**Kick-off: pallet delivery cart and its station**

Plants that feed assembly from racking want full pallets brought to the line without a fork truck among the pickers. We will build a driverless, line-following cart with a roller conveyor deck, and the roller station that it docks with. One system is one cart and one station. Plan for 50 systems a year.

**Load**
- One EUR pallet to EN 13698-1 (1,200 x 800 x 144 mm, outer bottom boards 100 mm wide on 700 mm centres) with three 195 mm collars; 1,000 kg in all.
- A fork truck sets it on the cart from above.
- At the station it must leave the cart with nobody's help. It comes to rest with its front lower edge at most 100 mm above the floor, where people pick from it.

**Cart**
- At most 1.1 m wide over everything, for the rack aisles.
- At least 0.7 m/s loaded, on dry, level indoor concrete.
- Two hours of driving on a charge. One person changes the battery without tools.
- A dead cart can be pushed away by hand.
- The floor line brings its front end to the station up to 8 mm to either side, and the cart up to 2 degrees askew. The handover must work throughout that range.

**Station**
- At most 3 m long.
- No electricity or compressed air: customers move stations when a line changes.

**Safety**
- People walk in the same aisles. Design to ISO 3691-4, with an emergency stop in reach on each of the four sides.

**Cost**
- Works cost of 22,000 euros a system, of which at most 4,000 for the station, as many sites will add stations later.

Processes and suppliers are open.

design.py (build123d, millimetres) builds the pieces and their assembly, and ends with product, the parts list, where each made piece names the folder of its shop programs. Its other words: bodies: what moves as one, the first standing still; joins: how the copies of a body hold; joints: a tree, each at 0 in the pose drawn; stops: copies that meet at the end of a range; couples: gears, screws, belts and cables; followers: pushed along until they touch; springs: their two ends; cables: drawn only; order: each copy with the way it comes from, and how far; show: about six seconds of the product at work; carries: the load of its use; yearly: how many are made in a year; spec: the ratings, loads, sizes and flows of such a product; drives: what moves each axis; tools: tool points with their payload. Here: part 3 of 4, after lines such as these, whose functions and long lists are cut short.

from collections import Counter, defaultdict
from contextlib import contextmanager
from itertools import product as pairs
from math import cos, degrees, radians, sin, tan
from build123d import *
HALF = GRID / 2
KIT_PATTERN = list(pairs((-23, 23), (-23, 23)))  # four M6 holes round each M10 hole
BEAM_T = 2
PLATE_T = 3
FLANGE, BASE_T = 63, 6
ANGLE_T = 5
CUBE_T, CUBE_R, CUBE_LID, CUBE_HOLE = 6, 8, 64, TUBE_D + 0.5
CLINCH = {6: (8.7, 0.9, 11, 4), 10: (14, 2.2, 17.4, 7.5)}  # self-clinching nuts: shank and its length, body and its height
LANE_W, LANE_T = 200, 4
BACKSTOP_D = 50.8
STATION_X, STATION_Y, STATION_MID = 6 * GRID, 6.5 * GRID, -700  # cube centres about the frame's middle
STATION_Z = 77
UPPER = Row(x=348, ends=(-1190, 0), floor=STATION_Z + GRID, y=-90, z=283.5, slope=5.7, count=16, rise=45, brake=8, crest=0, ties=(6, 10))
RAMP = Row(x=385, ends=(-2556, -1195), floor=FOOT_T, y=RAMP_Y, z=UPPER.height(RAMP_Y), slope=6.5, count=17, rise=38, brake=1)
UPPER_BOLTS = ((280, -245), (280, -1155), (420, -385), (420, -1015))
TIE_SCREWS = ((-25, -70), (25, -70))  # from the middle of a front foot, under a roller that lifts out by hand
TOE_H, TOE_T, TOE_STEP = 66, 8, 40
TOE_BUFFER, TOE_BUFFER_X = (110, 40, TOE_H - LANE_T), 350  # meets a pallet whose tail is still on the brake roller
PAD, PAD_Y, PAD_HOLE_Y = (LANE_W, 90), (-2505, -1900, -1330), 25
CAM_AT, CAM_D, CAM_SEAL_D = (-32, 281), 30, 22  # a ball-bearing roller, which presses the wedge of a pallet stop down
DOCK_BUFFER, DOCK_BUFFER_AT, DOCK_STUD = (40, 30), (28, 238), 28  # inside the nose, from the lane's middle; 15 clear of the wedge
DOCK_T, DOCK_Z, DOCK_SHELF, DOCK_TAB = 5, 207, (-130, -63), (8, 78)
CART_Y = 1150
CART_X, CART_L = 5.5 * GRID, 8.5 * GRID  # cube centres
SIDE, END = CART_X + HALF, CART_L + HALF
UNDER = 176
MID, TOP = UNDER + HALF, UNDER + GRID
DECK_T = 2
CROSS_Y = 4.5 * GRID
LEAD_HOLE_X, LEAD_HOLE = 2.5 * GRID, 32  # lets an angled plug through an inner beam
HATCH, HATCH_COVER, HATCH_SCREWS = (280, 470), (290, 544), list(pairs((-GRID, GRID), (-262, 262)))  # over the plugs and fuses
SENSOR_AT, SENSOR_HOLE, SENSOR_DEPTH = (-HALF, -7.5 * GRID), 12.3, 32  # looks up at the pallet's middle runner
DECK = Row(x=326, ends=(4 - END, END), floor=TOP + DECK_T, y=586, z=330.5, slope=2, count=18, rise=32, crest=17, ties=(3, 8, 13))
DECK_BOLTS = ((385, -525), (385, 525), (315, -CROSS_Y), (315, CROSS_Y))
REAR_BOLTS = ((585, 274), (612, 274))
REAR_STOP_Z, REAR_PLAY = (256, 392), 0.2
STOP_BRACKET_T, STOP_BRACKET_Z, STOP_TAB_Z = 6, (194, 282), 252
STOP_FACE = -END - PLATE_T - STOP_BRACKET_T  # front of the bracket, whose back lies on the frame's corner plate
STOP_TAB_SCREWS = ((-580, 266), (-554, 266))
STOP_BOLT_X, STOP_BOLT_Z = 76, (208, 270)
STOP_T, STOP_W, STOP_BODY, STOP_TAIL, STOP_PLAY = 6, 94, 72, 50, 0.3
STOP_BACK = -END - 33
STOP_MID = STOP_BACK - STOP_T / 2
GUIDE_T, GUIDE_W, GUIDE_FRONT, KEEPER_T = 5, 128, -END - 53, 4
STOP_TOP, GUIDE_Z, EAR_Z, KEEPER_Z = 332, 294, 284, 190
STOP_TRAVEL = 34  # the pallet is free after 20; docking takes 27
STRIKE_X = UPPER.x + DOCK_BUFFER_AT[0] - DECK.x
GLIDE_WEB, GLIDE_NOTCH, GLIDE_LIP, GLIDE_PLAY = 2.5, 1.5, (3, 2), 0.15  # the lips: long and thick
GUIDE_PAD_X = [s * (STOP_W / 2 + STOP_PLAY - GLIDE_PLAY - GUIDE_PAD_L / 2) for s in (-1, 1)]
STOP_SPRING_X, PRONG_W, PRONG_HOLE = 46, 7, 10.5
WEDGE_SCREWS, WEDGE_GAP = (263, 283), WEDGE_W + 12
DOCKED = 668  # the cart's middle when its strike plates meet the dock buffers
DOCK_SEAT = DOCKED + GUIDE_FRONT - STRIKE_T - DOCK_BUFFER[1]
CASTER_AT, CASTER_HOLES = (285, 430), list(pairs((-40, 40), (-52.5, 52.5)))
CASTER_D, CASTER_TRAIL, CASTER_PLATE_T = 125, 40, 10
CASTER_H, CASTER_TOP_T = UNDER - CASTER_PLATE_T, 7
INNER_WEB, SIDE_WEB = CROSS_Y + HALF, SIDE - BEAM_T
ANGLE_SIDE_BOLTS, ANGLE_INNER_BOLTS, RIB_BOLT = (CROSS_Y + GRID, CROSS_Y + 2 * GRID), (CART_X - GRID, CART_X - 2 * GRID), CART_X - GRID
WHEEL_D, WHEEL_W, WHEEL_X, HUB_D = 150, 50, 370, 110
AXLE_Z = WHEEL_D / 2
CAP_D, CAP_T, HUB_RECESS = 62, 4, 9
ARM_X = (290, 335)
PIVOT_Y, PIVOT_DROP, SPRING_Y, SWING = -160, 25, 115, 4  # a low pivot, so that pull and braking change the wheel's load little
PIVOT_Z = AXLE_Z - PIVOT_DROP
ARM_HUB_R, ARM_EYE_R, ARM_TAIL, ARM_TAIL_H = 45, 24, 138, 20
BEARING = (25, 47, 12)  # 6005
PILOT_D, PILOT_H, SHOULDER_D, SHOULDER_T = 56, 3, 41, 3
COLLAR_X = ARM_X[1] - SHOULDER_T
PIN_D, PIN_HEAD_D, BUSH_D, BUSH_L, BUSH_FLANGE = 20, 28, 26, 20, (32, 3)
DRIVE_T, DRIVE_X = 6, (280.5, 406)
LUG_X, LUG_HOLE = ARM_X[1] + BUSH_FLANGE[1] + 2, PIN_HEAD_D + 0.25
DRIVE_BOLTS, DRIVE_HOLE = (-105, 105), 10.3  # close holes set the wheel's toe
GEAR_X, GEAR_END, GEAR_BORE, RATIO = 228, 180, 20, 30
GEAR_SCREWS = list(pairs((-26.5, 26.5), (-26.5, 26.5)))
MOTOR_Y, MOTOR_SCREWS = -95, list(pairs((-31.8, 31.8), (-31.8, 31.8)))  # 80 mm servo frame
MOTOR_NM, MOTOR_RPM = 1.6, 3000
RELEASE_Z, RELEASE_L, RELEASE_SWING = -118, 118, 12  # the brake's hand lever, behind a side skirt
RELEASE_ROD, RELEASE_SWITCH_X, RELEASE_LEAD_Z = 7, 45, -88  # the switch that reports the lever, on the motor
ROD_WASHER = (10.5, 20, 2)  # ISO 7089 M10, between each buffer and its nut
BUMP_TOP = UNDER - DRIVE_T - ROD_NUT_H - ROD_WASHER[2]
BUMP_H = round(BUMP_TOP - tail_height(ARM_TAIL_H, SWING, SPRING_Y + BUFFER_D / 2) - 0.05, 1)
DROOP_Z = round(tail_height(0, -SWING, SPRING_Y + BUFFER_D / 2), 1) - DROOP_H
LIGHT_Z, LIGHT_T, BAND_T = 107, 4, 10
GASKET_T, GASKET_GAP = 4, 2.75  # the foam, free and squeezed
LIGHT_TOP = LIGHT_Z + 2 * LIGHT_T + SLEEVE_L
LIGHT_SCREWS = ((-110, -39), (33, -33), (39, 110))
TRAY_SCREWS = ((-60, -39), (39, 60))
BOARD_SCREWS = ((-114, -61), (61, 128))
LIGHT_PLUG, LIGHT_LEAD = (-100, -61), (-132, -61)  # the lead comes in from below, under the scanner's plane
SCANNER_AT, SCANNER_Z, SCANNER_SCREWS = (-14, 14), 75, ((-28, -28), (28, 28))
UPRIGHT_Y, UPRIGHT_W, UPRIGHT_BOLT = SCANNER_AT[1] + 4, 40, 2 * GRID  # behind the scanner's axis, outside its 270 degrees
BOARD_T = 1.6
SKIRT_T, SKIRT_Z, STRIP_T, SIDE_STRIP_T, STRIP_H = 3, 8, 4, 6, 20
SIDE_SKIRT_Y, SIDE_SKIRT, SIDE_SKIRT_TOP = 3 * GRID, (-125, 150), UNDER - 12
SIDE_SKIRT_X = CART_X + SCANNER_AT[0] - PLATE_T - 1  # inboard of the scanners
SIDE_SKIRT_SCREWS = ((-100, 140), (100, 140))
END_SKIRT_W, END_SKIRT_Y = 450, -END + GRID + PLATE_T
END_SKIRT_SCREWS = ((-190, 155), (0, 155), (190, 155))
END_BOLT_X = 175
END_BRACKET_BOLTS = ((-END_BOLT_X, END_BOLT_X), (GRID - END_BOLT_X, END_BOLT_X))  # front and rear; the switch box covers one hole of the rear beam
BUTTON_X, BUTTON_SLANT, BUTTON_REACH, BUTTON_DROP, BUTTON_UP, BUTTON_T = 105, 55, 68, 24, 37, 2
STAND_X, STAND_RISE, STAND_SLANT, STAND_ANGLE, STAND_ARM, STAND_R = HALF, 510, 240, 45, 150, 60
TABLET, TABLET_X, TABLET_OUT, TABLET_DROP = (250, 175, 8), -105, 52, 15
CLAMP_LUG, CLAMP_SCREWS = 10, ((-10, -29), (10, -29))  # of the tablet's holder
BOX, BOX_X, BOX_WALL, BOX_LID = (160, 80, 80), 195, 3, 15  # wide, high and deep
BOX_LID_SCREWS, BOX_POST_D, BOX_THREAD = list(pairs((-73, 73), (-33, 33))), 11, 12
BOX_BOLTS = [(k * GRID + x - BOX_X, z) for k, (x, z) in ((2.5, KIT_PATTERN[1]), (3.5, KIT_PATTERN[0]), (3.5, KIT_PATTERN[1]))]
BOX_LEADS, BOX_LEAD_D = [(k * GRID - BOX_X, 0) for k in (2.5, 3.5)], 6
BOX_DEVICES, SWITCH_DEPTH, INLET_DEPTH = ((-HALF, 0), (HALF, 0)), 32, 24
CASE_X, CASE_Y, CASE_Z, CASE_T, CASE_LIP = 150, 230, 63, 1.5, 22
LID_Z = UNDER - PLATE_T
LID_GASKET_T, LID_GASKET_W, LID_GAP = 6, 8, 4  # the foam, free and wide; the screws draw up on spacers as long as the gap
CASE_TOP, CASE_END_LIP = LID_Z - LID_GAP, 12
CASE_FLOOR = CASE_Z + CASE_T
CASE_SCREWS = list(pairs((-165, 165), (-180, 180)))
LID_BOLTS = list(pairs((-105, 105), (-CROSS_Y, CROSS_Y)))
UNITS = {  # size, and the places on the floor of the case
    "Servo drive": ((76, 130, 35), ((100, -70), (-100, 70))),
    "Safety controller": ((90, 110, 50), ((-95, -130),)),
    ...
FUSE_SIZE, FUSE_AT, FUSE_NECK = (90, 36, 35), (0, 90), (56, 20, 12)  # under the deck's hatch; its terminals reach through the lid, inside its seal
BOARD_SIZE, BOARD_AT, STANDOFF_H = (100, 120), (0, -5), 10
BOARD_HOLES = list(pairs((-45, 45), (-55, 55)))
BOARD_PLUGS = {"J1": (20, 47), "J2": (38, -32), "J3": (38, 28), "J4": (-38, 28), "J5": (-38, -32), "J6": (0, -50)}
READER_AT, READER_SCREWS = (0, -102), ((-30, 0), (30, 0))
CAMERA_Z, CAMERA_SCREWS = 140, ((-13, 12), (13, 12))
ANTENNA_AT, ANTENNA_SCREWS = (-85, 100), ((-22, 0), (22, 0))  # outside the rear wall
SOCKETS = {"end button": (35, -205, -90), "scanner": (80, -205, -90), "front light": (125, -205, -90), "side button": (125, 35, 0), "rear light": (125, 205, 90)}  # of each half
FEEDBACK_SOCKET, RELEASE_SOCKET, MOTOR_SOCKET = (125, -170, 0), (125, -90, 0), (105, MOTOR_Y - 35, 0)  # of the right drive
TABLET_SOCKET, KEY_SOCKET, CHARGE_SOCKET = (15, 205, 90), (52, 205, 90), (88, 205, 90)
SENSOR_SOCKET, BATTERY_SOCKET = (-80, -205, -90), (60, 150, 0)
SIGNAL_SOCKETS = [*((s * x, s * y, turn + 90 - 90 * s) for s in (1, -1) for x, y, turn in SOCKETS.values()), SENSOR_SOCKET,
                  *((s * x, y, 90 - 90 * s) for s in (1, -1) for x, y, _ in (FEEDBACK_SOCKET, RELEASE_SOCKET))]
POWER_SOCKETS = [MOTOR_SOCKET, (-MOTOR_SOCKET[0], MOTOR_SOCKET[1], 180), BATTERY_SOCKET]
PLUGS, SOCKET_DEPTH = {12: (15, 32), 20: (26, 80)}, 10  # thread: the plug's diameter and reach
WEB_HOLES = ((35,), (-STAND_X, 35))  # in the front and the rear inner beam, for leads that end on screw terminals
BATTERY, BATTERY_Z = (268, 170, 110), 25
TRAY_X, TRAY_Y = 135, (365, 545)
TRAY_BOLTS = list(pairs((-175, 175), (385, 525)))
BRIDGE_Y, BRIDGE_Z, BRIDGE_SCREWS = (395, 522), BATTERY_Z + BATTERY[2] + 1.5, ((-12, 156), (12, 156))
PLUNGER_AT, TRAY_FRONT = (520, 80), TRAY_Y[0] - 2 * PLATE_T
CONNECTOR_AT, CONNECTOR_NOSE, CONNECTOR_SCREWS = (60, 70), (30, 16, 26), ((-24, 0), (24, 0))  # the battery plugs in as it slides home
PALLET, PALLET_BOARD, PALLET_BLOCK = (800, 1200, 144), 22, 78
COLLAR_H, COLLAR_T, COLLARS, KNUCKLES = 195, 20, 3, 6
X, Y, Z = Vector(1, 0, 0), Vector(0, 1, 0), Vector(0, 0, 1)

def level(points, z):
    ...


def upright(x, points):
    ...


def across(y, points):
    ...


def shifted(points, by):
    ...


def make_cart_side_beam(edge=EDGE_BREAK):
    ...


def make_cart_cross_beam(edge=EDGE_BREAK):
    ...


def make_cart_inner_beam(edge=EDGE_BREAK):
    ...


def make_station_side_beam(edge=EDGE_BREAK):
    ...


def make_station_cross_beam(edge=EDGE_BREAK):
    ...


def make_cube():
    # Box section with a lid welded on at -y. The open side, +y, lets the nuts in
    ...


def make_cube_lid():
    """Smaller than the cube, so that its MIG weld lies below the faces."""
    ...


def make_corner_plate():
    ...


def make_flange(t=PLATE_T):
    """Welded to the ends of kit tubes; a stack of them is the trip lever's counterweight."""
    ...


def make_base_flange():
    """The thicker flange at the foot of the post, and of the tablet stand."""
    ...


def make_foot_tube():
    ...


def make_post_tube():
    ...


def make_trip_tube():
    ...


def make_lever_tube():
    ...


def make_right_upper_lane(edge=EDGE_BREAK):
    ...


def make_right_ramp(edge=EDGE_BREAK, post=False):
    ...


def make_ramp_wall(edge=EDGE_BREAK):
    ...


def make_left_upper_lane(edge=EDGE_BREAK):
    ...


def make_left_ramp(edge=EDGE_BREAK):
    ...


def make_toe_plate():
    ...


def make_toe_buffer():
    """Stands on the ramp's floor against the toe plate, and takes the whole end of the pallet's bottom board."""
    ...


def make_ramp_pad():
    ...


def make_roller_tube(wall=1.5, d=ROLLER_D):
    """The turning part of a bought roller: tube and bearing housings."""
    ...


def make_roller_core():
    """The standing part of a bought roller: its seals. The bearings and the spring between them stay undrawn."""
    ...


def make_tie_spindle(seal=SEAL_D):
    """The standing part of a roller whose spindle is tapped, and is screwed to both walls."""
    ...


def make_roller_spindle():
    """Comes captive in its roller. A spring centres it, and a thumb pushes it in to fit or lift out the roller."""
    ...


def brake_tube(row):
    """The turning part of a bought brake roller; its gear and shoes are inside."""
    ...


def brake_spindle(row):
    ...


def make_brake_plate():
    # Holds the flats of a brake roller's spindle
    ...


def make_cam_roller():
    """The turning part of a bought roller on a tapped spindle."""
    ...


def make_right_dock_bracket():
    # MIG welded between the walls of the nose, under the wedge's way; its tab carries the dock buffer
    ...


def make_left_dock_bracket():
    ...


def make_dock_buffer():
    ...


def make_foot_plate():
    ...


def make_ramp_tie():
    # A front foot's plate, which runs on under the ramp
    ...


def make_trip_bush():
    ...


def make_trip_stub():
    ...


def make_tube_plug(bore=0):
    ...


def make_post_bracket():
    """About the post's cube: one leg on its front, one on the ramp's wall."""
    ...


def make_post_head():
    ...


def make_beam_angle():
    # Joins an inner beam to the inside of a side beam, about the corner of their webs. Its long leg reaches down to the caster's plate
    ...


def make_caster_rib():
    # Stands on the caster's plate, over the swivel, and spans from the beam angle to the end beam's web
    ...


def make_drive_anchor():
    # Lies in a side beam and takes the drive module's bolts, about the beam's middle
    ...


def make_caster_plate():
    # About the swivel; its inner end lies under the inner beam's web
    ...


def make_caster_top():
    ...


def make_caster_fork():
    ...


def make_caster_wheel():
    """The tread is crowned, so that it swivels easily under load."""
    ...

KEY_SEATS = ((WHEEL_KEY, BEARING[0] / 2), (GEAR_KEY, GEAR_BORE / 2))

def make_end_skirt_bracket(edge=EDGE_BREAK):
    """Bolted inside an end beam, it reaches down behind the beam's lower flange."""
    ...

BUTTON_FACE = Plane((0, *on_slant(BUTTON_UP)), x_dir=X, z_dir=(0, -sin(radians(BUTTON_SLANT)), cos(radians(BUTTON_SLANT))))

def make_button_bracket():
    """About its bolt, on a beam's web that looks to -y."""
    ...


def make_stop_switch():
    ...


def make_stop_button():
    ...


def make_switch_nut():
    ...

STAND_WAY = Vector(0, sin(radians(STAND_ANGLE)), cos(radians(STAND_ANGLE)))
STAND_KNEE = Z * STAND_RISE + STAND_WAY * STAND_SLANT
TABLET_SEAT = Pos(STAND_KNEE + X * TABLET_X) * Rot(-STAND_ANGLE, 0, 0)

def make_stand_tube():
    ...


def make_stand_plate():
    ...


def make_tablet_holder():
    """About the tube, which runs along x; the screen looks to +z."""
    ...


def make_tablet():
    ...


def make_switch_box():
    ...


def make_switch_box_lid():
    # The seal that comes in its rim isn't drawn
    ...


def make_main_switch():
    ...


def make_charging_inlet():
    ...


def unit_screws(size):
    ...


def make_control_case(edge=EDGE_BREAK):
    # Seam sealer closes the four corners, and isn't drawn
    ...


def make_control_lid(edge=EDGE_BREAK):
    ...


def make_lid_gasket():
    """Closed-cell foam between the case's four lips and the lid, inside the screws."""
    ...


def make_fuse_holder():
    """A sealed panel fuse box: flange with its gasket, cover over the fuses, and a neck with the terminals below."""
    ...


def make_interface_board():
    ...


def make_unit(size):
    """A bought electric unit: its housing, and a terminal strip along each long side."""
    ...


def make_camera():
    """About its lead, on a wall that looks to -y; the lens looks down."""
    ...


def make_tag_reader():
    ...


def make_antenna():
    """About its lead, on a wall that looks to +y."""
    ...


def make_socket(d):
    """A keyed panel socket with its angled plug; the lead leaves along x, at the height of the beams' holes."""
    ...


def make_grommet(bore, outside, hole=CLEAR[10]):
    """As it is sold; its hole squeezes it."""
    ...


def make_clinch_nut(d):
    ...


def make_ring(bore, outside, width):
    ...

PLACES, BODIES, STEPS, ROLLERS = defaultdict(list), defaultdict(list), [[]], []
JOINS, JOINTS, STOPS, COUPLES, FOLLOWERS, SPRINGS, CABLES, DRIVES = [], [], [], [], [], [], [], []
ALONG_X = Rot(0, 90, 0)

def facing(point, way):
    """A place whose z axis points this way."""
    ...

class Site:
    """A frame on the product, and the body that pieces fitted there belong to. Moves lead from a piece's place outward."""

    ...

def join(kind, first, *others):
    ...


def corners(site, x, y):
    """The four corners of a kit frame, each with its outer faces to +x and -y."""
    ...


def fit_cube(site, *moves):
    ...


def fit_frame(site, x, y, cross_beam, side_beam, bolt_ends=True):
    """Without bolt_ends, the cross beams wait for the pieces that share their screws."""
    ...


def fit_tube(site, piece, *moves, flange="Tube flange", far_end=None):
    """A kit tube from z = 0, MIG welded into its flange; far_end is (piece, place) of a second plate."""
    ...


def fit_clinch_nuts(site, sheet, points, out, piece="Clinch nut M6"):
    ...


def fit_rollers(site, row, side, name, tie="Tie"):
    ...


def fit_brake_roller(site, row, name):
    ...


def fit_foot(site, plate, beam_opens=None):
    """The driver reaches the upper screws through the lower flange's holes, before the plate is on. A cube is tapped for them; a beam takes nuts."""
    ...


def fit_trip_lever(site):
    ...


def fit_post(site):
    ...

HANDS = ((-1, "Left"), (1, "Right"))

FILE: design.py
def fit_station(site):
    fit_frame(site.sub(Pos(0, STATION_MID, STATION_Z + HALF)), STATION_X, STATION_Y, "Station cross beam", "Station side beam")
    for x, s in pairs((-STATION_X, 0, STATION_X), (-1, 1)):
        fit_foot(site.sub(Pos(x, STATION_MID + s * STATION_Y)), "Ramp tie" if x and s < 0 else "Foot plate", None if x else Y * -s)
    for s, hand in HANDS:
        lane, (x, z) = site.sub(Pos(s * UPPER.x, 0)), DOCK_BUFFER_AT
        with site.bench("upper lane", Z * 60):
            join("weld", lane.put(f"{hand} upper lane"), lane.put(f"{hand} dock bracket", Location(), Z * -90))
        lane.put("Dock buffer", facing((s * x, DOCK_SEAT, z), Y), Y * 80)
        lane.put("Lock nut M10", facing((s * x, DOCK_SEAT - DOCK_T, z), -Y), Y * -DOCK_STUD, Z * 100)
        for x, y in UPPER_BOLTS:
            inward = X * -s if x == STATION_X else Y * (1 if y < STATION_MID else -1)
            site.bolts("Button screw M10x20", [(s * x, y, UPPER.floor + LANE_T)], Z, LANE_T + BEAM_T, inward * 70)
        with site.bench("ramp", Y * -150):
            ramp = site.put(f"{hand} ramp", Pos(s * RAMP.x, 0))
            wall = site.put("Ramp wall", Pos(s * (RAMP.x - LANE_W / 2 + LANE_T / 2), 0), X * -s * 20)
            toe = site.put("Toe plate", Pos(s * RAMP.x, RAMP.ends[0] - TOE_T / 2, RAMP.floor) * Rot(0, 0, 90 - 90 * s), Y * -20)
            join("weld", ramp, wall, toe)
            join("weld", wall, toe)
        join("glue", ramp, *site.many("Ramp pad", [Pos(s * RAMP.x, y) for y in PAD_Y], Z * -20))
        join("glue", site.put("Toe buffer", Pos(s * TOE_BUFFER_X, RAMP.ends[0], RAMP.floor + TOE_H), Z * 70), toe, ramp)
        site.screws("Button screw M6x10", level(shifted(TIE_SCREWS, (s * STATION_X, STATION_MID - STATION_Y)), RAMP.floor + LANE_T), Z)
    fit_trip_lever(site)
    for s, hand in HANDS:
        cam, spot = f"{hand.lower()} cam roller", facing((s * UPPER.x, *CAM_AT), X)
        site.unit([("Cam spindle", spot, None), ("Cam roller", spot, cam)], Y * 60)
        for side in (-1, 1):
            site.screws("Hex bolt M10x16", [(s * UPPER.x + side * LANE_W / 2, *CAM_AT)], X * side)
        site.joint(cam, "hinge", (s * UPPER.x, *CAM_AT), X)
    rollers = []
    for row, name in ((UPPER, "Upper"), (RAMP, "Ramp")):
        fit_brake_roller(site, row, name)
        rollers.append([roller for s, _ in HANDS for roller in fit_rollers(site, row, s, name.lower())])
    fit_post(site)
    return rollers


def fit_drive(site, hand, s):
    arm_body, wheel_body, rotor_body, lever_body = f"{hand} arm", f"{hand} wheel", f"{hand} rotor", f"{hand} brake release"
    arm_piece, plate_piece = ("Swing arm", "Drive plate") if s > 0 else ("Left swing arm", "Left drive plate")
    arm = site.sub(Pos(0, 0, AXLE_Z), arm_body)
    wheel, (inner, outer), out, over = arm.sub(body=wheel_body), ARM_X, X * s, 90 - 90 * s
    along = lambda x: Plane((s * x, 0, 0), x_dir=-Z, z_dir=out).location
    rod_x, under = s * (inner + outer) / 2, UNDER - DRIVE_T
    with site.bench("drive module", Z * -200):
        swing = arm.put(arm_piece, Plane((s * inner, 0, 0), x_dir=Y, z_dir=out).location)
        for x, way in ((inner - BUSH_FLANGE[1], out), (outer + BUSH_FLANGE[1], -out)):
            join("press", swing, arm.put("Pivot bush", facing((s * x, PIVOT_Y, -PIVOT_DROP), way), way * -30))
        rings = [arm.unit([("Bearing outer ring", along(COLLAR_X - BEARING[2]), None), ("Bearing inner ring", along(COLLAR_X - BEARING[2]), wheel_body)], out * -60)]
        arm.put("Housing spacer", along(inner + PILOT_H + BEARING[2]), out * -50)
        axle = wheel.put("Wheel axle", along(COLLAR_X), out * 170)
        wheel.put("Axle spacer", along(inner + PILOT_H + BEARING[2]), out * -160)
        rings.append(arm.unit([("Bearing outer ring", along(inner + PILOT_H), None), ("Bearing inner ring", along(inner + PILOT_H), wheel_body)], out * -140))
        for outside, inside in rings:
            join("press", swing, outside)
            join("press", axle, inside)
        for piece, (size, r) in zip(("Wheel key", "Gearbox key"), KEY_SEATS):
            wheel.put(piece, along(COLLAR_X) * Pos(r - size[3], 0, size[4]), Z * -20)
        motor = Pos(s * GEAR_X, MOTOR_Y) * Rot(-90, 0, 0)
        _, output, pinion = arm.unit([("Gearbox case", Rot(0, over, 0), None), ("Gearbox output", along(GEAR_END), wheel_body), ("Gearbox input", motor, rotor_body)], out * -130)
        arm.screws("Cap screw M6x55", upright(s * outer, GEAR_SCREWS), out)
        wheel.put("Axle washer", along(GEAR_END - CAP_T), out * -20)
        wheel.screws("Button screw M10x20", [out * (GEAR_END - CAP_T)], -out)
        with site.bench("wheel", out * 60):
            join("press", wheel.put("Wheel hub", along(WHEEL_X - WHEEL_W / 2)), wheel.put("Tyre", along(WHEEL_X - WHEEL_W / 2), out * 60))
        seat = WHEEL_X + WHEEL_W / 2 - HUB_RECESS
        wheel.put("Hub cap", along(seat), out * 20)
        wheel.screws("Button screw M10x20", [out * (seat + CAP_T)], out)
        spring = site.put("Drive spring", Pos(rod_x, SPRING_Y, AXLE_Z + ARM_TAIL_H), Z * 30)
        with site.bench("drive plate", Z * 150):
            join("weld", site.put(plate_piece), site.put("Pivot lug", Pos(s * (LUG_X + DRIVE_T / 2), PIVOT_Y, PIVOT_Z), Z * -20))
            site.bolts("Hex bolt M10x150", [(rod_x, SPRING_Y, UNDER)], Z, DRIVE_T)
            site.put("Washer M10", Pos(rod_x, SPRING_Y, BUMP_TOP), Z * -140)
            bump = site.put("Bump buffer", Pos(rod_x, SPRING_Y, BUMP_TOP - BUMP_H), Z * -140)
            join("press", bump, f"Hex bolt M10x150-{len(PLACES['Bump buffer'])}")
        site.put("Pivot pin", Pos(0, PIVOT_Y, PIVOT_Z) * along(DRIVE_X[0] + DRIVE_T), out * 80)
        site.screws("Button screw M10x20", [(s * DRIVE_X[0], PIVOT_Y, PIVOT_Z)], -out)
        stator, rotor, *_ = arm.unit([("Motor stator", motor, None), ("Motor rotor", motor, rotor_body), ("Motor brake", motor, None), ("Motor encoder", motor, None),
                                      ("Brake lever", motor * Pos(0, 0, RELEASE_Z) * Rot(0, 0, over), lever_body), ("Release switch", motor * Rot(0, 0, over), None)], Y * -50)
        arm.screws("Cap screw M5x20", [(s * GEAR_X + x, MOTOR_Y - 10, z) for x, z in MOTOR_SCREWS], -Y)
        droop = site.put("Droop buffer", Pos(rod_x, SPRING_Y, DROOP_Z), Z * -40)
        site.put("Washer M10", Pos(rod_x, SPRING_Y, DROOP_Z - ROD_WASHER[2]), Z * -30)
        site.many("Lock nut M10", [facing((rod_x, SPRING_Y, DROOP_Z - ROD_WASHER[2]), -Z)], Z * -30)
    site.screws("Button screw M10x25", [(s * CART_X, y, under) for y in DRIVE_BOLTS], -Z, Z * -160)
    site.joint(arm_body, "hinge", (rod_x, PIVOT_Y, PIVOT_Z), X, range=[-SWING, SWING])
    arm.joint(wheel_body, "hinge", (s * WHEEL_X, 0, 0), X)
    arm.joint(rotor_body, "hinge", (s * GEAR_X, MOTOR_Y, 0), Y)
    arm.joint(lever_body, "hinge", (s * GEAR_X, MOTOR_Y + RELEASE_Z, 0), Z * -s, range=[0, RELEASE_SWING])  # it latches inside the bought brake
    STOPS.extend({"joint": arm_body, "at": at, "between": [swing, buffer]} for at, buffer in ((SWING, bump), (-SWING, droop)))
    SPRINGS.append({"copy": spring, "from": [site.body, site.point(rod_x, SPRING_Y, under)], "to": [arm_body, arm.point(rod_x, SPRING_Y, ARM_TAIL_H)]})
    COUPLES.append({"follows": rotor_body, "drive": wheel_body, "ratio": s * RATIO, "between": [pinion, output], "unit": True})
    DRIVES.append({"joint": wheel_body, "by": [stator, rotor], "rated": round(MOTOR_NM * RATIO * 0.9), "peak": 100, "speed": MOTOR_RPM * 6 / RATIO, "brake": True})

def fit_caster_mount(site, s):
    """In the right side beam, at the end s; the same three pieces, turned over, make the other hand."""
    over = Rot(90 - 90 * s, 0, 0)
    with site.bench("caster mount", X * -100, Y * -s * 100):
        plate = site.put("Caster plate", Pos(CASTER_AT[0], s * CASTER_AT[1], UNDER - CASTER_PLATE_T / 2) * over)
        angle = site.put("Beam angle", Pos(SIDE_WEB, s * INNER_WEB, MID) * over, Z * 20)
        rib = site.put("Caster rib", Pos(0, 0, MID) * over, Z * 80)
        join("weld", plate, angle, rib)
        join("weld", angle, rib)
    site.bolts("Button screw M10x20", [(SIDE, s * y, MID) for y in ANGLE_SIDE_BOLTS], X, BEAM_T + ANGLE_T, X * -70)
    site.bolts("Button screw M10x25", [(RIB_BOLT, s * (END + PLATE_T), MID)], Y * s, PLATE_T + BEAM_T + ANGLE_T, Y * -s * 70)


def fit_caster(site, sx, sy):
    number = len(PLACES["Caster top"]) + 1
    swivel, wheel = f"caster swivel {number}", f"caster wheel {number}"
    spot = site.sub(Pos(sx * CASTER_AT[0], sy * CASTER_AT[1]))
    axle = (0, CASTER_TRAIL, CASTER_D / 2)
    spot.unit([("Caster top", Location(), None), ("Caster fork", Location(), swivel), ("Caster wheel", Pos(axle) * ALONG_X, wheel)], Z * -40)
    spot.screws("Hex bolt M10x16", level(CASTER_HOLES, CASTER_H - CASTER_TOP_T), -Z)
    spot.joint(swivel, "hinge", (0, 0, CASTER_H - 15), Z)
    spot.sub(body=swivel).joint(wheel, "hinge", axle, X)


def fit_button(site):
    """The site is the bracket's bolt; the bracket is on."""
    face, body = site.sub(BUTTON_FACE.location), f"stop button {len(PLACES['Stop button']) + 1}"
    face.put("Switch nut", Pos(0, 0, -BUTTON_T - 5), X * 50)
    face.unit([("Stop switch", Location(), None), ("Stop button", Location(), body)], Z * 40)
    face.joint(body, "slide", (0, 0, 10), -Z, range=[0, 4])  # it latches inside the bought switch


def fit_light(site, scanner):
    with site.bench("light", (X - Y) * 100):
        join("press", site.put("Light base", Pos(0, 0, LIGHT_Z)), site.put("Sealing grommet", facing((*LIGHT_LEAD, LIGHT_Z), -Z), Z * -15))
        z = LIGHT_Z + LIGHT_T
        site.put("Light board", Pos(0, 0, z), Z * 20)
        site.screws("Button screw M3x5", level(BOARD_SCREWS, z + BOARD_T), Z)
        squeeze = (GASKET_T - GASKET_GAP) / 2
        for piece, up in (("Light gasket", -squeeze), ("Light band", GASKET_GAP), ("Light gasket", GASKET_GAP + BAND_T - squeeze)):
            site.put(piece, Pos(0, 0, z + up), Z * 20)
        site.many("Light sleeve", [Pos(x, y, z) for x, y in LIGHT_SCREWS], Z * 20)
        site.put("Light top", Location(), Z * 20)
        site.screws("Sunk screw M4x25", level(LIGHT_SCREWS, LIGHT_TOP), Z)
    for point, inward in (((-UPRIGHT_BOLT, 0), Y), ((0, UPRIGHT_BOLT), -X)):
        site.screws("Button screw M10x20", level([point], UNDER - LIGHT_T), -Z, inward * -90)
        site.put("Lock nut M10", Pos(*point, UNDER + BEAM_T), Z * 15, inward * 70)
    if scanner:
        low, spot = SCANNER_Z - LIGHT_T, Pos(*SCANNER_AT, SCANNER_Z)
        with site.bench("scanner", (Y - X) * 2, Z * -100):
            site.put("Scanner tray", Pos(0, 0, low))
            site.unit([("Scanner body", spot, None), ("Scanner hood", spot, None)], Z * 20)
            site.screws("Button screw M4x10", level(shifted(SCANNER_SCREWS, SCANNER_AT), low), -Z)
        for point, way in zip(TRAY_SCREWS, (-Y, X)):
            site.put("Scanner spacer", Pos(*point, SCANNER_Z), way * 60)
        site.screws("Cap screw M4x40", level(TRAY_SCREWS, low), -Z)
    else:
        over = Plane((0, 0, 0), x_dir=Y, z_dir=-Z).location
        stay = site.sub(Pos(0, 0, UNDER) * over)
        fit_tube(stay, "Stay tube", Z * 1, (X - Y) * 20, Z * 100, far_end=("Light strap", over.inverse() * Pos(0, 0, LIGHT_Z - LIGHT_T - UNDER)))
        site.screws("Button screw M6x10", level(KIT_PATTERN[::3], UNDER - PLATE_T), -Z, (Y - X) * 30, Z * -80)
        site.screws("Button screw M4x8", level(TRAY_SCREWS, LIGHT_Z - LIGHT_T), -Z)
        join("press", f"Stay tube-{len(PLACES['Stay tube'])}", site.put("Tube plug", facing((0, 0, LIGHT_Z - LIGHT_T), -Z), Z * -20))


def fit_skirts(site):
    for s in (-1, 1):
        spot = site.sub(Pos(0, s * SIDE_SKIRT_Y))
        with site.bench("skirt", Z * -5, X * 100):
            spot.put("Side skirt bracket")
            spot.put("Side skirt", Pos(SIDE_SKIRT_X - SKIRT_T / 2, 0) * Rot(0, 0, 90 - 90 * s), Z * -60)
            spot.put("Side strip", Pos(SIDE_SKIRT_X - SKIRT_T, 0), X * -20)
            spot.screws("Button screw M6x12", upright(SIDE_SKIRT_X + PLATE_T, SIDE_SKIRT_SCREWS), X)
        spot.bolts("Button screw M10x20", [(CART_X, y, UNDER - PLATE_T) for y in (-HALF, HALF)], -Z, PLATE_T + BEAM_T, X * -70)


def fit_end_skirt(site):
    site.put("End skirt", Pos(0, END_SKIRT_Y), Z * -180)
    site.put("End strip", Pos(0, END_SKIRT_Y - SKIRT_T), Y * -100)
    site.screws("Button screw M6x16", across(END_SKIRT_Y - SKIRT_T - STRIP_T, END_SKIRT_SCREWS), -Y)


def fit_stand(site):
    cube = site.sub(Pos(STAND_X, END + HALF, MID))
    mast, inside = cube.sub(Pos(0, 0, HALF)), -HALF - BEAM_T
    with site.bench("stand", Y * 60):
        fit_cube(cube)
        join("press", f"Cube lid-{len(PLACES['Cube lid'])}", cube.put("Grommet", facing((0, CUBE_T - HALF, 0), Y), Y * 80))
        fit_tube(mast, "Stand tube", Z * 20, flange="Stand flange")
        mast.screws("Hex bolt M6x12", level(KIT_PATTERN, BASE_T), Z)
    cube.put("Stand plate", Pos(0, inside), Y * -80)
    cube.screws("Cap screw M6x16", across(inside - BASE_T, KIT_PATTERN), -Y, Y * -80, Z * -100)
    holder, tablet = mast.unit([("Tablet holder", TABLET_SEAT, None), ("Tablet", TABLET_SEAT * Pos(0, TABLET_DROP, TABLET_OUT), None)], X * -80)
    mast.sub(TABLET_SEAT).screws("Cap screw M5x20", across(CLAMP_LUG, CLAMP_SCREWS), Y)
    join("clamp", holder, "Stand tube-1", tablet)
    join("press", "Stand tube-1", mast.put("Lead plug", facing(STAND_KNEE - X * STAND_ARM, -X), X * -20))


def fit_switch_box(site):
    back, deep = site.sub(Pos(BOX_X, END, MID)), BOX[2]
    box = back.put("Switch box", Location(), Y * 100)
    back.bolts("Button screw M6x16", across(BOX_WALL, BOX_BOLTS), Y, BOX_WALL + BEAM_T, Y * -80)
    join("press", box, *back.many("Box grommet", [facing(p, Y) for p in across(BOX_WALL, BOX_LEADS)], Y * deep))
    with site.bench("switch box lid", Y * 60):
        back.put("Switch box lid")
        for piece, (x, z) in zip(("Main switch", "Charging inlet"), BOX_DEVICES):
            back.put(piece, facing((x, deep, z), Y), Y * 40)
            back.put("Main switch nut", facing((x, deep - BOX_WALL, z), -Y), Y * -40)
    back.screws("Cap screw M4x25", across(deep, BOX_LID_SCREWS), Y)


def fit_control(site):
    halves = [site, site.sub(Rot(0, 0, 180))]
    with site.bench("control module", Z * -150):
        case = site.put("Control case")
        posts = shifted(BOARD_HOLES, BOARD_AT)
        join("press", case, *site.many("Standoff", [Pos(x, y, CASE_Z) for x, y in posts], Z * -20))
        site.put("Interface board", Pos(*BOARD_AT, CASE_Z + STANDOFF_H), Z * 120)
        site.screws("Button screw M3x8", level(posts, CASE_Z + STANDOFF_H + BOARD_T), Z)
        site.put("Tag reader", Pos(*READER_AT, CASE_Z), Z * -20)
        site.screws("Button screw M4x8", level(shifted(READER_SCREWS, READER_AT), CASE_FLOOR), Z)
        for half in halves:
            half.put("Line camera", Pos(0, -CASE_Y, CAMERA_Z), Y * -20)
            half.screws("Button screw M4x8", [(x, CASE_T - CASE_Y, CAMERA_Z + z) for x, z in CAMERA_SCREWS], Y)
        site.put("Antenna", Pos(ANTENNA_AT[0], CASE_Y, ANTENNA_AT[1]), Y * 20)
        site.screws("Button screw M4x8", across(CASE_Y - CASE_T, shifted(ANTENNA_SCREWS, ANTENNA_AT)), -Y)
        for piece, (size, places) in UNITS.items():
            site.many(piece, [Pos(x, y, CASE_FLOOR) for x, y in places], Z * 120)
            site.screws("Button screw M4x8", level([p for at in places for p in shifted(unit_screws(size), at)], CASE_Z), -Z)
        site.put("Lid gasket", Pos(0, 0, CASE_TOP - (LID_GASKET_T - LID_GAP) / 2), Z * 20)
        site.many("Lid spacer", [Pos(x, y, CASE_TOP) for x, y in CASE_SCREWS], Z * 20)
        with site.bench("lid", Z * 30):
            lid = site.put("Control lid", Pos(0, 0, LID_Z))
            fit_clinch_nuts(site, lid, level(CASE_SCREWS, UNDER), Z)
            for piece, places in (("Signal socket", SIGNAL_SOCKETS), ("Tablet socket", [TABLET_SOCKET]), ("Key socket", [KEY_SOCKET]),
                                  ("Charge socket", [CHARGE_SOCKET]), ("Power socket", POWER_SOCKETS)):
                site.many(piece, [Pos(x, y, UNDER) * Rot(0, 0, turn) for x, y, turn in places], Z * 20)
            site.put("Fuse holder", Pos(*FUSE_AT, UNDER), Z * 50)
            site.screws("Button screw M4x10", level(shifted(unit_screws(FUSE_SIZE), FUSE_AT), LID_Z), -Z)
        site.screws("Button screw M6x16", level(CASE_SCREWS, CASE_TOP - CASE_T), -Z)
    for half in halves:
        half.bolts("Button screw M10x20", level(LID_BOLTS[::2], LID_Z), -Z, PLATE_T + BEAM_T, Y * 70)


def fit_stop_bracket(site):
    site.put("Stop bracket", Location(), Y * -100)
    for s in (-1, 1):
        site.bolts("Button screw M10x25", upright(s * (LANE_W / 2 - LANE_T), STOP_TAB_SCREWS), X * -s, LANE_T + REAR_PLAY + STOP_BRACKET_T)


def fit_pads(site, piece, places, z):
    """Each is lowered into the empty slot and pushed onto its edge; the plate then keeps it there."""
    for s in (-1, 1):
        spots = [Plane((x, STOP_MID + s * (STOP_T / 2 + GLIDE_PLAY), z), x_dir=X, z_dir=Y * s).location for x in places]
        site.many(piece, spots, Y * -s * (GLIDE_LIP[0] + GLIDE_PLAY), Z * 20)


def fit_stop(site, hand, outward, cam):
    name = f"{hand} stop"
    slider, front = site.sub(body=name), STOP_FACE - GUIDE_T
    with site.bench("guide", Y * -50):
        guide = site.put("Stop guide")
        cheeks = {s: site.put(f"{side} stop cheek", Location(), X * s * 50) for s, side in HANDS}
        join("weld", guide, *cheeks.values())
        join("weld", cheeks[outward], site.put("Strike plate", Pos(outward * STRIKE_X, GUIDE_FRONT, DOCK_BUFFER_AT[1]), Y * -20))
    site.screws("Cap screw M6x10", [(s * STOP_BOLT_X, front, STOP_BOLT_Z[1]) for s in (-1, 1)], -Y)
    fit_pads(site, "Guide pad", GUIDE_PAD_X, GUIDE_Z + GUIDE_T / 2)
    with site.bench("stop", Z * -140):
        plate = slider.put("Stop plate")
        wedge = slider.put("Stop wedge", Pos(0, STOP_BACK - STOP_T), Y * -20)
        slider.screws("Sunk screw M6x20", [(0, STOP_BACK, z) for z in WEDGE_SCREWS], Y)
    for x in (-STOP_SPRING_X, STOP_SPRING_X):
        spring = site.put("Stop spring", Pos(x, STOP_MID, KEEPER_Z), Z * -110)
        SPRINGS.append({"copy": spring, "from": [site.body, site.point(x, STOP_MID, KEEPER_Z)], "to": [name, site.point(x, STOP_MID, EAR_Z)]})
    with site.bench("keeper", Z * -70):
        keeper = site.put("Stop keeper")
        fit_pads(site, "Keeper pad", [0], KEEPER_Z - KEEPER_T / 2)
    site.screws("Cap screw M6x14", [(s * STOP_BOLT_X, front - KEEPER_T, STOP_BOLT_Z[0]) for s in (-1, 1)], -Y)
    site.joint(name, "slide", (0, STOP_MID, GUIDE_Z), Z, range=[-STOP_TRAVEL, 0])
    STOPS.extend({"joint": name, "at": at, "between": [plate, other]} for at, other in ((0, guide), (-STOP_TRAVEL, keeper)))
    FOLLOWERS.append({"joint": name, "between": [wedge, cam], "toward": 1})


def fit_grommets(site, k):
    """Where the leads pass the webs of one half of the frame."""
    inner, web = f"Cart inner beam-{1 + k}", -CROSS_Y - HALF
    join("press", inner, *site.many("Wide grommet", [facing((s * LEAD_HOLE_X, web, MID), -Y) for s in (-1, 1)], Y * -15))
    crossings = [(inner, (x, web, MID), -Y) for x in WEB_HOLES[k]]
    for beam, point, out in (*crossings, (f"Cart cross beam-{1 + k}", (HALF, -END, MID), -Y), (f"Cart side beam-{1 + k}", (SIDE, HALF, MID), X)):
        join("press", beam, site.put("Grommet", facing(point, out), out * 15))


def fit_cart(site):
    halves = [site, site.sub(Rot(0, 0, 180))]
    fit_frame(site.sub(Pos(0, 0, MID)), CART_X, CART_L, "Cart cross beam", "Cart side beam", bolt_ends=False)
    for half in halves:
        for s in (-1, 1):
            fit_caster_mount(half, s)
        with half.bench("anchor", X * -100):
            anchor = half.put("Drive anchor", Pos(CART_X, 0, MID))
            fit_clinch_nuts(half, anchor, [(CART_X, y, UNDER + BEAM_T + ANGLE_T) for y in DRIVE_BOLTS], Z, "Anchor nut")
        half.bolts("Button screw M10x20", [(SIDE, y, MID) for y in DRIVE_BOLTS], X, BEAM_T + ANGLE_T, X * -70)
    for half, skirt_bolts in zip(halves, END_BRACKET_BOLTS):
        half.put("Cart inner beam", Pos(0, -CROSS_Y, MID), Z * 100)
        half.bolts("Button screw M10x20", [(s * x, -INNER_WEB - ANGLE_T, MID) for s, x in pairs((-1, 1), ANGLE_INNER_BOLTS)], -Y, ANGLE_T + BEAM_T, Y * 70)
        with half.bench("skirt bracket", Y * 100):
            fit_clinch_nuts(half, half.put("End skirt bracket"), across(END_SKIRT_Y + PLATE_T, END_SKIRT_SCREWS), Y)
        half.bolts("Button screw M10x20", [(x, -END, MID) for x in skirt_bolts], -Y, BEAM_T + PLATE_T, Y * 70)
        for frame, behind, length in ((Pos(BUTTON_X, -END, MID), PLATE_T, 20), (Pos(SIDE, 0, MID) * Rot(0, 0, 90), ANGLE_T, 25)):
            spot = half.sub(frame)
            spot.put("Button bracket", Location(), Y * -30)
            spot.screws(f"Button screw M10x{length}", [(0, -BUTTON_T, 0)], -Y, X * 50)
            spot.many("Lock nut M10", [facing((0, BEAM_T + behind, 0), Y)], Y * 80)
            fit_button(spot)
    for k, half in enumerate(halves):
        fit_grommets(half, k)
    fit_stand(site)
    for sx, sy in pairs((-1, 1), (-1, 1)):
        fit_caster(site, sx, sy)
    fit_control(site)
    for half, hand, s in zip(halves, ("right", "left"), (1, -1)):
        fit_drive(site, hand, s)
        fit_skirts(half)
    for k, corner in enumerate(corners(site, CART_X, CART_L)):
        fit_light(corner, scanner=k % 2 == 0)
    fit_switch_box(site)
    with site.bench("deck", Z * 240):
        fit_clinch_nuts(site, site.put("Battery tray"), [(TRAY_X + PLATE_T, *PLUNGER_AT)], X)
        site.many("Battery bridge", [Pos(0, y) for y in BRIDGE_Y], Z * 120)
        for s, y in pairs((-1, 1), BRIDGE_Y):
            site.bolts("Button screw M6x16", upright(s * (TRAY_X + PLATE_T), shifted(BRIDGE_SCREWS, (y, 0))), X * s, 2 * PLATE_T)
        with site.bench("deck plate", Z * 40):
            fit_clinch_nuts(site, site.put("Deck plate", Pos(0, 0, TOP)), level(HATCH_SCREWS, TOP), -Z)
            site.put("Pallet sensor", Pos(*SENSOR_AT, DECK.floor), Z * 40)
            site.put("Sensor nut", facing((*SENSOR_AT, TOP), -Z), Z * -40)
        site.bolts("Button screw M10x20", level(TRAY_BOLTS, DECK.floor), Z, DECK_T + PLATE_T)
    for half in halves:
        half.bolts("Button screw M10x20", [(s * END_BOLT_X, -CART_L, DECK.floor) for s in (-1, 1)], Z, DECK_T + BEAM_T, Y * 70)
    site.bolts("Button screw M10x20", [(STAND_X, CART_L, DECK.floor)], Z, DECK_T + BEAM_T, Y * -140, Z * -130, Y * 300)
    site.put("Hatch cover", Pos(0, 0, DECK.floor), Z * 20)
    site.screws("Button screw M6x10", level(HATCH_SCREWS, DECK.floor + DECK_T), Z)
    site.put("Battery connector", Pos(CONNECTOR_AT[0], TRAY_FRONT, CONNECTOR_AT[1]), Y * -40, Z * -100)
    site.screws("Button screw M4x10", across(TRAY_FRONT + PLATE_T, shifted(CONNECTOR_SCREWS, CONNECTOR_AT)), Y, Y * 330)
    site.put("Battery", Pos(0, sum(TRAY_Y) / 2, BATTERY_Z), Y * 300)
    site.put("Battery plunger", facing((TRAY_X + PLATE_T + CLINCH[6][3], *PLUNGER_AT), X), X * 20)
    for half in halves:
        fit_end_skirt(half)
    rollers = []
    for k, (s, hand) in enumerate(HANDS):
        lane = site.sub(Pos(s * DECK.x, 0))
        with site.bench("deck lane", Y * -10, Z * 100):
            lane.put(f"{hand} deck lane")
            fit_stop_bracket(lane)
            fit_stop(lane, hand.lower(), s, f"Cam roller-{k + 1}")
        for x, y in DECK_BOLTS:
            way_out = (X * -s * 60, Z * -80, X * -s * 95, Z * -40) if x == CART_X else (Y * -y / 4.5,)
            site.bolts("Button screw M10x20", [(s * x, y, DECK.floor + LANE_T)], Z, LANE_T + DECK_T + BEAM_T, *way_out)
        lane.put("Rear stop", Location(), Y * 80)
        for side in (-1, 1):
            lane.bolts("Hex bolt M10x25", upright(side * (LANE_W / 2 - LANE_T), REAR_BOLTS), X * -side, 2 * LANE_T + REAR_PLAY)
        rollers += fit_rollers(site, DECK, s, "deck", tie="Backstop")
    return rollers


# The pallet rolls along the deck, and tips about the line where both slopes meet. It ends at the toe buffers, with its tail on the brake roller.
APPROACH = CART_Y - DOCKED
DELIVERY, DELIVERY_TILT, DELIVERY_PIVOT = 2533, 4.65, 2160


def fit_load(site, roller):
    w, l, h = PALLET
    front = STOP_BACK + 0.9
    load = site.sub(Pos(0, front, DECK.height(front) + BACKSTOP_D / 2 / cos(radians(DECK.slope))) * Rot(DECK.slope, 0, 0), "pallet")
    below = load.put("Pallet", Location(), Z * 100)
    for k in range(COLLARS):
        ring = load.sub(Pos(0, l / 2, h + k * COLLAR_H))
        hinges = [("Collar hinge", ring.frame.inverse() * corner.frame, None) for corner in corners(ring, w / 2, l / 2)]
        collar = ring.unit([("Collar", Location(), None), *hinges], Z * 60)[0]
        join("rests", collar, below)
        below = collar
    # The pallet lies loose on the rollers and runs down them by its weight, once the stops let it go; until then the stop plates hold it.
    load.sub(body=site.body).joint("pallet", "turn-slide", (0, DELIVERY_PIVOT, 0), -Y, about=[1, 0, 0], range={"slide": [0, DELIVERY], "turn": [0, DELIVERY_TILT]},
                                   after={"floor.slide": APPROACH, "pallet.slide": DELIVERY}, lifts_off=True, comes_out=True, holds_by=["Pallet-1", roller])


def wire_cart(site):
    cross, low = CROSS_Y + HALF, LIGHT_Z - 16
    button = BUTTON_FACE.from_local_coords((0, 0, -22))

    def plug(socket, d=12, beyond=0):
        x, y, turn = socket
        return (Pos(x, y, MID) * Rot(0, 0, turn) * Pos(PLUGS[d][1] + beyond, 0)).position

    def through_beam(socket, x):
        s = 1 if socket[1] > 0 else -1
        return [plug(socket), plug(socket, beyond=14), (x, s * (cross - 24), MID), (x, s * (cross + 20), MID)]

    for half in (site, site.sub(Rot(0, 0, 180))):
        x, y = BUTTON_X - 11, -END + button.Y
        half.cable(4, [plug(SOCKETS["end button"]), (HALF, y, MID), (x - 18, y, MID + button.Z), (x, y, MID + button.Z)])
        x = SIDE - button.Y
        half.cable(4, [plug(SOCKETS["side button"]), (x, HALF, MID), (x, 11, MID + button.Z)])
        x, y, z = CART_X + SCANNER_AT[0] - 46, SCANNER_AT[1] - CART_L, SCANNER_Z + 20
        half.cable(6, [*through_beam(SOCKETS["scanner"], LEAD_HOLE_X - 5), (205, -535, MID), (205, -535, z), (250, -545, z), (285, y, z), (x, y, z)])
        under_rib = [(-62, 180, MID), (-62, 180, 150), (-66, 50, 150), (-75, 5, 135), (-75, 5, low)]
        for name, s, turn, drop in (("front light", -1, 0, [(-132, 52, MID), (-132, 52, low)]), ("rear light", 1, 90, under_rib)):
            corner = Pos(CART_X, s * CART_L) * Rot(0, 0, turn)
            tail = [*drop, (*LIGHT_LEAD, low), (*LIGHT_LEAD, LIGHT_Z + 8)]
            half.cable(4, [*through_beam(SOCKETS[name], LEAD_HOLE_X + 5), *((corner * Pos(p)).position for p in tail)])
            cores = [tail[-1], (*LIGHT_LEAD, LIGHT_Z + 17), (*LIGHT_PLUG, LIGHT_Z + 17), (*LIGHT_PLUG, LIGHT_Z + LIGHT_T + BOARD_T)]
            half.sub(corner).cable(2, cores)
    for s, hand in HANDS:
        motor, brake, switch = (GEAR_X, MOTOR_SOCKET[1]), (GEAR_X, MOTOR_Y - 133), (GEAR_X + RELEASE_SWITCH_X, MOTOR_Y + RELEASE_LEAD_Z)
        for d, colour, way in ((9, "orange", [plug(MOTOR_SOCKET, 20), (*motor, MID), (*motor, AXLE_Z + 50)]),
                               (6, "green", [plug(FEEDBACK_SOCKET), plug(FEEDBACK_SOCKET, beyond=30), (*brake, MID), (*brake, AXLE_Z + 46)]),
                               (4, "yellow", [plug(RELEASE_SOCKET), plug(RELEASE_SOCKET, beyond=90), (*switch, MID), (*switch, AXLE_Z + 10)])):
            site.cable(d, [(s * x, y, z) for x, y, z in way], f"{colour} rubber", f"{hand.lower()} arm")
    (x, z), beside, behind = CONNECTOR_AT, 195, 290
    site.cable(9, [(x, TRAY_FRONT - 22, z), (x, behind, z), (beside, behind, z), (beside, BATTERY_SOCKET[1], z), (beside, BATTERY_SOCKET[1], MID), plug(BATTERY_SOCKET, 20)], "orange rubber")
    tip = DECK.floor - SENSOR_DEPTH
    site.cable(4, [*through_beam(SENSOR_SOCKET, 5 - LEAD_HOLE_X), (*SENSOR_AT, tip - 22), (*SENSOR_AT, tip)])
    for socket, lane, (entry, _), (device, _), depth in zip((KEY_SOCKET, CHARGE_SOCKET), (-9, -1.5), BOX_LEADS, BOX_DEVICES, (SWITCH_DEPTH, INLET_DEPTH)):
        x, terminals = LEAD_HOLE_X + lane, END + BOX[2] - depth
        way = [(x, END - 80), (BOX_X + entry, END - 25), (BOX_X + entry, END + 14), (BOX_X + device, terminals - 9), (BOX_X + device, terminals)]
        site.cable(BOX_LEAD_D, [*through_beam(socket, x), *level(way, MID)])
    foot = Vector(STAND_X, END + HALF, TOP)
    knee, port = STAND_KNEE, (TABLET_SEAT * Pos(-TABLET[0] / 2, TABLET_DROP, TABLET_OUT + TABLET[2] / 2)).position
    loop = port - X * 30
    up_the_stand = [Z * -HALF, Z * STAND_RISE, knee - STAND_WAY * HALF, knee - X * HALF, Vector(loop.X, knee.Y, knee.Z), loop, port]
    site.cable(4, [*through_beam(TABLET_SOCKET, STAND_X), *(foot + p for p in up_the_stand)])


def wire_case(site):
    def terminal(piece, side, y, copy=0):
        (w, _, h), places = UNITS[piece]
        return Vector(places[copy][0] + side * (w / 2 - 8), places[copy][1] + y, CASE_FLOOR + h)

    def socket(at, half=1):
        return Vector(half * at[0], half * at[1], UNDER - SOCKET_DEPTH)

    def header(name):
        return Vector(*shifted([BOARD_PLUGS[name]], BOARD_AT)[0], CASE_Z + STANDOFF_H + BOARD_T)

    def wire(d, a, b, colour="grey"):
        z = 127 + 3 * (len(CABLES) % 6) + d
        site.cable(d, [a, (a.X, a.Y, z), (b.X, b.Y, z), b], f"{colour} rubber")

    for d, x, end in ((4, 21, socket(BATTERY_SOCKET)), (3, 7, socket(CHARGE_SOCKET)), (4, -7, terminal("Contactor", -1, 15)), (3, -21, socket(KEY_SOCKET) + X * 3)):
        wire(d, Vector(FUSE_AT[0] + x, FUSE_AT[1], UNDER - FUSE_NECK[2]), end, "red")
    wire(3, socket(CHARGE_SOCKET) + X * 3, socket(BATTERY_SOCKET) - Y * 5, "black")
    wire(3, terminal("Converter", 1, 30), socket(TABLET_SOCKET), "blue")
    wire(4, terminal("Contactor", 1, 15), terminal("Contactor", 1, 15, 1), "red")
    wire(3, socket(KEY_SOCKET), terminal("Converter", 1, -20), "red")
    wire(3, socket(KEY_SOCKET) - X * 3, terminal("Safety controller", 1, -10), "yellow")
    wire(3, socket(BATTERY_SOCKET) - X * 5, terminal("Converter", 1, 10), "black")
    for k, end in enumerate((terminal("Safety controller", 1, 45), terminal("Vision computer", -1, 30), header("J1"))):
        wire(3, terminal("Converter", -1, 15 * k - 40), end, "blue")
    wire(3, terminal("Vision computer", 1, 30), header("J6"))
    wire(3, Vector(*READER_AT, CASE_Z), terminal("Vision computer", -1, 15))
    wire(3, socket(SENSOR_SOCKET), terminal("Vision computer", -1, -20))
    wire(3, terminal("Vision computer", -1, -30), terminal("Safety controller", 1, -25), "yellow")
    (x, z), end = ANTENNA_AT, terminal("Vision computer", 1, -30)
    site.cable(3, [(x, CASE_Y, z), (x, CASE_Y - 50, z), (x, CASE_Y - 50, 124), (end.X, end.Y, 124), end])
    for k, half in enumerate((1, -1)):
        motor, feedback, release = (socket((half * at[0], at[1])) for at in (MOTOR_SOCKET, FEEDBACK_SOCKET, RELEASE_SOCKET))
        wire(3, release, terminal("Safety controller", -1, -30 - 12 * k), "yellow")
        wire(3, feedback + Y * 3, terminal("Safety controller", 1, -35 - 8 * k), "green")
        wire(4, terminal("Contactor", -1, 15 - 12 * k, 1), terminal("Servo drive", -half, half * 55, k), "red")
        wire(4, socket(BATTERY_SOCKET) + X * (5 - 5 * k) + Y * 4 * k, terminal("Servo drive", -half, half * 42, k), "black")
        wire(5, terminal("Servo drive", half, half * 10, k), motor, "orange")
        wire(3, terminal("Servo drive", half, half * -50, k), feedback, "green")
        wire(3, terminal("Servo drive", -half, half * -20, k), terminal("Vision computer", 1, 15 - 10 * k))
        wire(3, terminal("Servo drive", -half, half * -35, k), terminal("Safety controller", 1, 30 - 8 * k), "yellow")
        wire(3, terminal("Contactor", 1, -15, k), terminal("Safety controller", 1, 10 - 8 * k), "yellow")
        for j, name in enumerate(("end button", "side button", "scanner")):
            wire(3, socket(SOCKETS[name], half), terminal("Safety controller", -1, 45 - 12 * j - 36 * k), "yellow")
        for name, plug in zip(("front light", "rear light"), (("J2", "J3"), ("J4", "J5"))[k]):
            wire(3, socket(SOCKETS[name], half), header(plug))
        end = terminal("Vision computer", -1, -10 * k)
        site.cable(3, [(0, -half * CASE_Y, CAMERA_Z), (0, -half * (CASE_Y - 20), CAMERA_Z), (end.X, end.Y, CAMERA_Z), end], "grey rubber")
    for k, half in enumerate((1, -1)):
        wire(3, terminal("Converter", -1, 5 + 15 * k), terminal("Servo drive", -half, half * 25, k), "blue")
    wire(3, socket(CHARGE_SOCKET) - X * 3, terminal("Safety controller", 1, -18), "yellow")


station = Site(Location(), "station")
cart = Site(Pos(0, CART_Y), "cart")
UPPER_ROLLERS, RAMP_ROLLERS = fit_station(station)
with station.bench("cart", Y * 300):
    DECK_ROLLERS = fit_cart(cart)
fit_load(cart, DECK_ROLLERS[DECK.ties[-1]])
wire_cart(cart)
wire_case(cart)
# The cart is a free vehicle: its two drive wheels move it anywhere on the floor and turn it, and nothing joins it to the station.
JOINTS.insert(0, {"name": "floor", "type": "turn-slide", "on": "station", "moves": "cart", "at": [0, CART_Y, 0], "axis": [0, -1, 0], "about": [0, 0, 1],
                  "range": {"slide": [-1000, APPROACH], "turn": [-180, 180]}, "lifts_off": True, "comes_out": True})
STOPS.append({"joint": "floor.slide", "at": APPROACH, "between": ["Strike plate-2", "Dock buffer-2"]})


def copies(piece, shape):
    return [place * shape for place in PLACES[piece]]


if __name__ == "__main__":
    assembly = Compound(children=[
        *copies("Station cross beam", make_station_cross_beam()),  # Station cross beam
        *copies("Cube", make_cube()),  # Cube
        *copies("Cube lid", make_cube_lid()),  # Cube lid
        *copies("Corner plate", make_corner_plate()),  # Corner plate
        *copies("Station side beam", make_station_side_beam()),  # Station side beam
        *copies("Ramp tie", make_ramp_tie()),  # Ramp tie
        *copies("Foot tube", make_foot_tube()),  # Foot tube
        *copies("Tube flange", make_flange()),  # Tube flange
        *copies("Foot plate", make_foot_plate()),  # Foot plate
        *copies("Left upper lane", make_left_upper_lane()),  # Left upper lane
        *copies("Left ramp", make_left_ramp()),  # Left ramp
        *copies("Ramp wall", make_ramp_wall()),  # Ramp wall
        *copies("Toe plate", make_toe_plate()),  # Toe plate
        *copies("Toe buffer", make_toe_buffer()),  # Toe buffer
        *copies("Ramp pad", make_ramp_pad()),  # Ramp pad
        *copies("Right upper lane", make_right_upper_lane()),  # Right upper lane
        *copies("Right ramp", make_right_ramp()),  # Right ramp
        *copies("Trip tube", make_trip_tube()),  # Trip tube
        *copies("Trip bush", make_trip_bush()),  # Trip bush
        *copies("Trip stub", make_trip_stub()),  # Trip stub
        *copies("Lever tube", make_lever_tube()),  # Lever tube
        *copies("Tube plug", make_tube_plug()),  # Tube plug
        *copies("Weight plate", make_flange()),  # Weight plate
        *copies("Cam spindle", make_tie_spindle(CAM_SEAL_D)),  # Cam spindle
        *copies("Cam roller", make_cam_roller()),  # Cam roller
        *copies("Left dock bracket", make_left_dock_bracket()),  # Left dock bracket
        *copies("Right dock bracket", make_right_dock_bracket()),  # Right dock bracket
        *copies("Dock buffer", make_dock_buffer()),  # Dock buffer

        *copies("Upper brake spindle", brake_spindle(UPPER)),  # Upper brake spindle
        *copies("Upper brake tube", brake_tube(UPPER)),  # Upper brake tube
        *copies("Brake plate", make_brake_plate()),  # Brake plate
        *copies("Roller tube", make_roller_tube()),  # Roller tube
        *copies("Roller core", make_roller_core()),  # Roller core
        *copies("Roller spindle", make_roller_spindle()),  # Roller spindle
        *copies("Crest tube", make_roller_tube(3)),  # Crest tube
        *copies("Crest core", make_roller_core()),  # Crest core
        *copies("Crest spindle", make_roller_spindle()),  # Crest spindle
        *copies("Tie tube", make_roller_tube()),  # Tie tube
        *copies("Tie spindle", make_tie_spindle()),  # Tie spindle
        *copies("Backstop tube", make_roller_tube(3, BACKSTOP_D)),  # Backstop tube
        *copies("Backstop spindle", make_tie_spindle()),  # Backstop spindle
        *copies("Ramp brake spindle", brake_spindle(RAMP)),  # Ramp brake spindle
        *copies("Ramp brake tube", brake_tube(RAMP)),  # Ramp brake tube
        *copies("Post bracket", make_post_bracket()),  # Post bracket
        *copies("Side flange", make_flange()),  # Side flange
        *copies("Post tube", make_post_tube()),  # Post tube
        *copies("Base flange", make_base_flange()),  # Base flange
        *copies("Post head", make_post_head()),  # Post head
        *copies("Cart cross beam", make_cart_cross_beam()),  # Cart cross beam
        *copies("Cart inner beam", make_cart_inner_beam()),  # Cart inner beam
        *copies("Cart side beam", make_cart_side_beam()),  # Cart side beam
        *copies("Beam angle", make_beam_angle()),  # Beam angle
        *copies("Drive anchor", make_drive_anchor()),  # Drive anchor
        *copies("Anchor nut", make_clinch_nut(10)),  # Anchor nut
        *copies("End skirt bracket", make_end_skirt_bracket()),  # End skirt bracket
        *copies("Button bracket", make_button_bracket()),  # Button bracket
        *copies("Stop button", make_stop_button()),  # Stop button
        *copies("Switch nut", make_switch_nut()),  # Switch nut
        *copies("Stop switch", make_stop_switch()),  # Stop switch
        *copies("Stand tube", make_stand_tube()),  # Stand tube
        *copies("Stand flange", make_base_flange()),  # Stand flange
        *copies("Stand plate", make_stand_plate()),  # Stand plate
        *copies("Tablet holder", make_tablet_holder()),  # Tablet holder
        *copies("Tablet", make_tablet()),  # Tablet
        *copies("Switch box", make_switch_box()),  # Switch box
        *copies("Switch box lid", make_switch_box_lid()),  # Switch box lid
        *copies("Box grommet", make_grommet(BOX_LEAD_D, 12)),  # Box grommet
        *copies("Main switch", make_main_switch()),  # Main switch
        *copies("Charging inlet", make_charging_inlet()),  # Charging inlet
        *copies("Lead plug", make_tube_plug(4)),  # Lead plug
        *copies("Main switch nut", make_ring(30, 38, 6)),  # Main switch nut
        *copies("Caster top", make_caster_top()),  # Caster top
        *copies("Caster plate", make_caster_plate()),  # Caster plate
        *copies("Caster rib", make_caster_rib()),  # Caster rib
        *copies("Caster fork", make_caster_fork()),  # Caster fork
        *copies("Caster wheel", make_caster_wheel()),  # Caster wheel
        *copies("Control case", make_control_case()),  # Control case
        *copies("Standoff", make_ring(3, 4.2, STANDOFF_H)),  # Standoff
        *copies("Interface board", make_interface_board()),  # Interface board
        *copies("Tag reader", make_tag_reader()),  # Tag reader
        *copies("Line camera", make_camera()),  # Line camera
        *copies("Servo drive", make_unit(UNITS["Servo drive"][0])),  # Servo drive
        *copies("Safety controller", make_unit(UNITS["Safety controller"][0])),  # Safety controller
        *copies("Vision computer", make_unit(UNITS["Vision computer"][0])),  # Vision computer
        *copies("Converter", make_unit(UNITS["Converter"][0])),  # Converter
        *copies("Contactor", make_unit(UNITS["Contactor"][0])),  # Contactor
        *copies("Fuse holder", make_fuse_holder()),  # Fuse holder
        *copies("Control lid", make_control_lid()),  # Control lid
        *copies("Lid gasket", make_lid_gasket()),  # Lid gasket
        *copies("Lid spacer", make_ring(6.4, 10, LID_GAP)),  # Lid spacer
        *copies("Signal socket", make_socket(12)),  # Signal socket
        *copies("Power socket", make_socket(20)),  # Power socket
        *copies("Charge socket", make_socket(12)),  # Charge socket
        *copies("Key socket", make_socket(12)),  # Key socket
        *copies("Tablet socket", make_socket(12)),  # Tablet socket
        *copies("Antenna", make_antenna()),  # Antenna
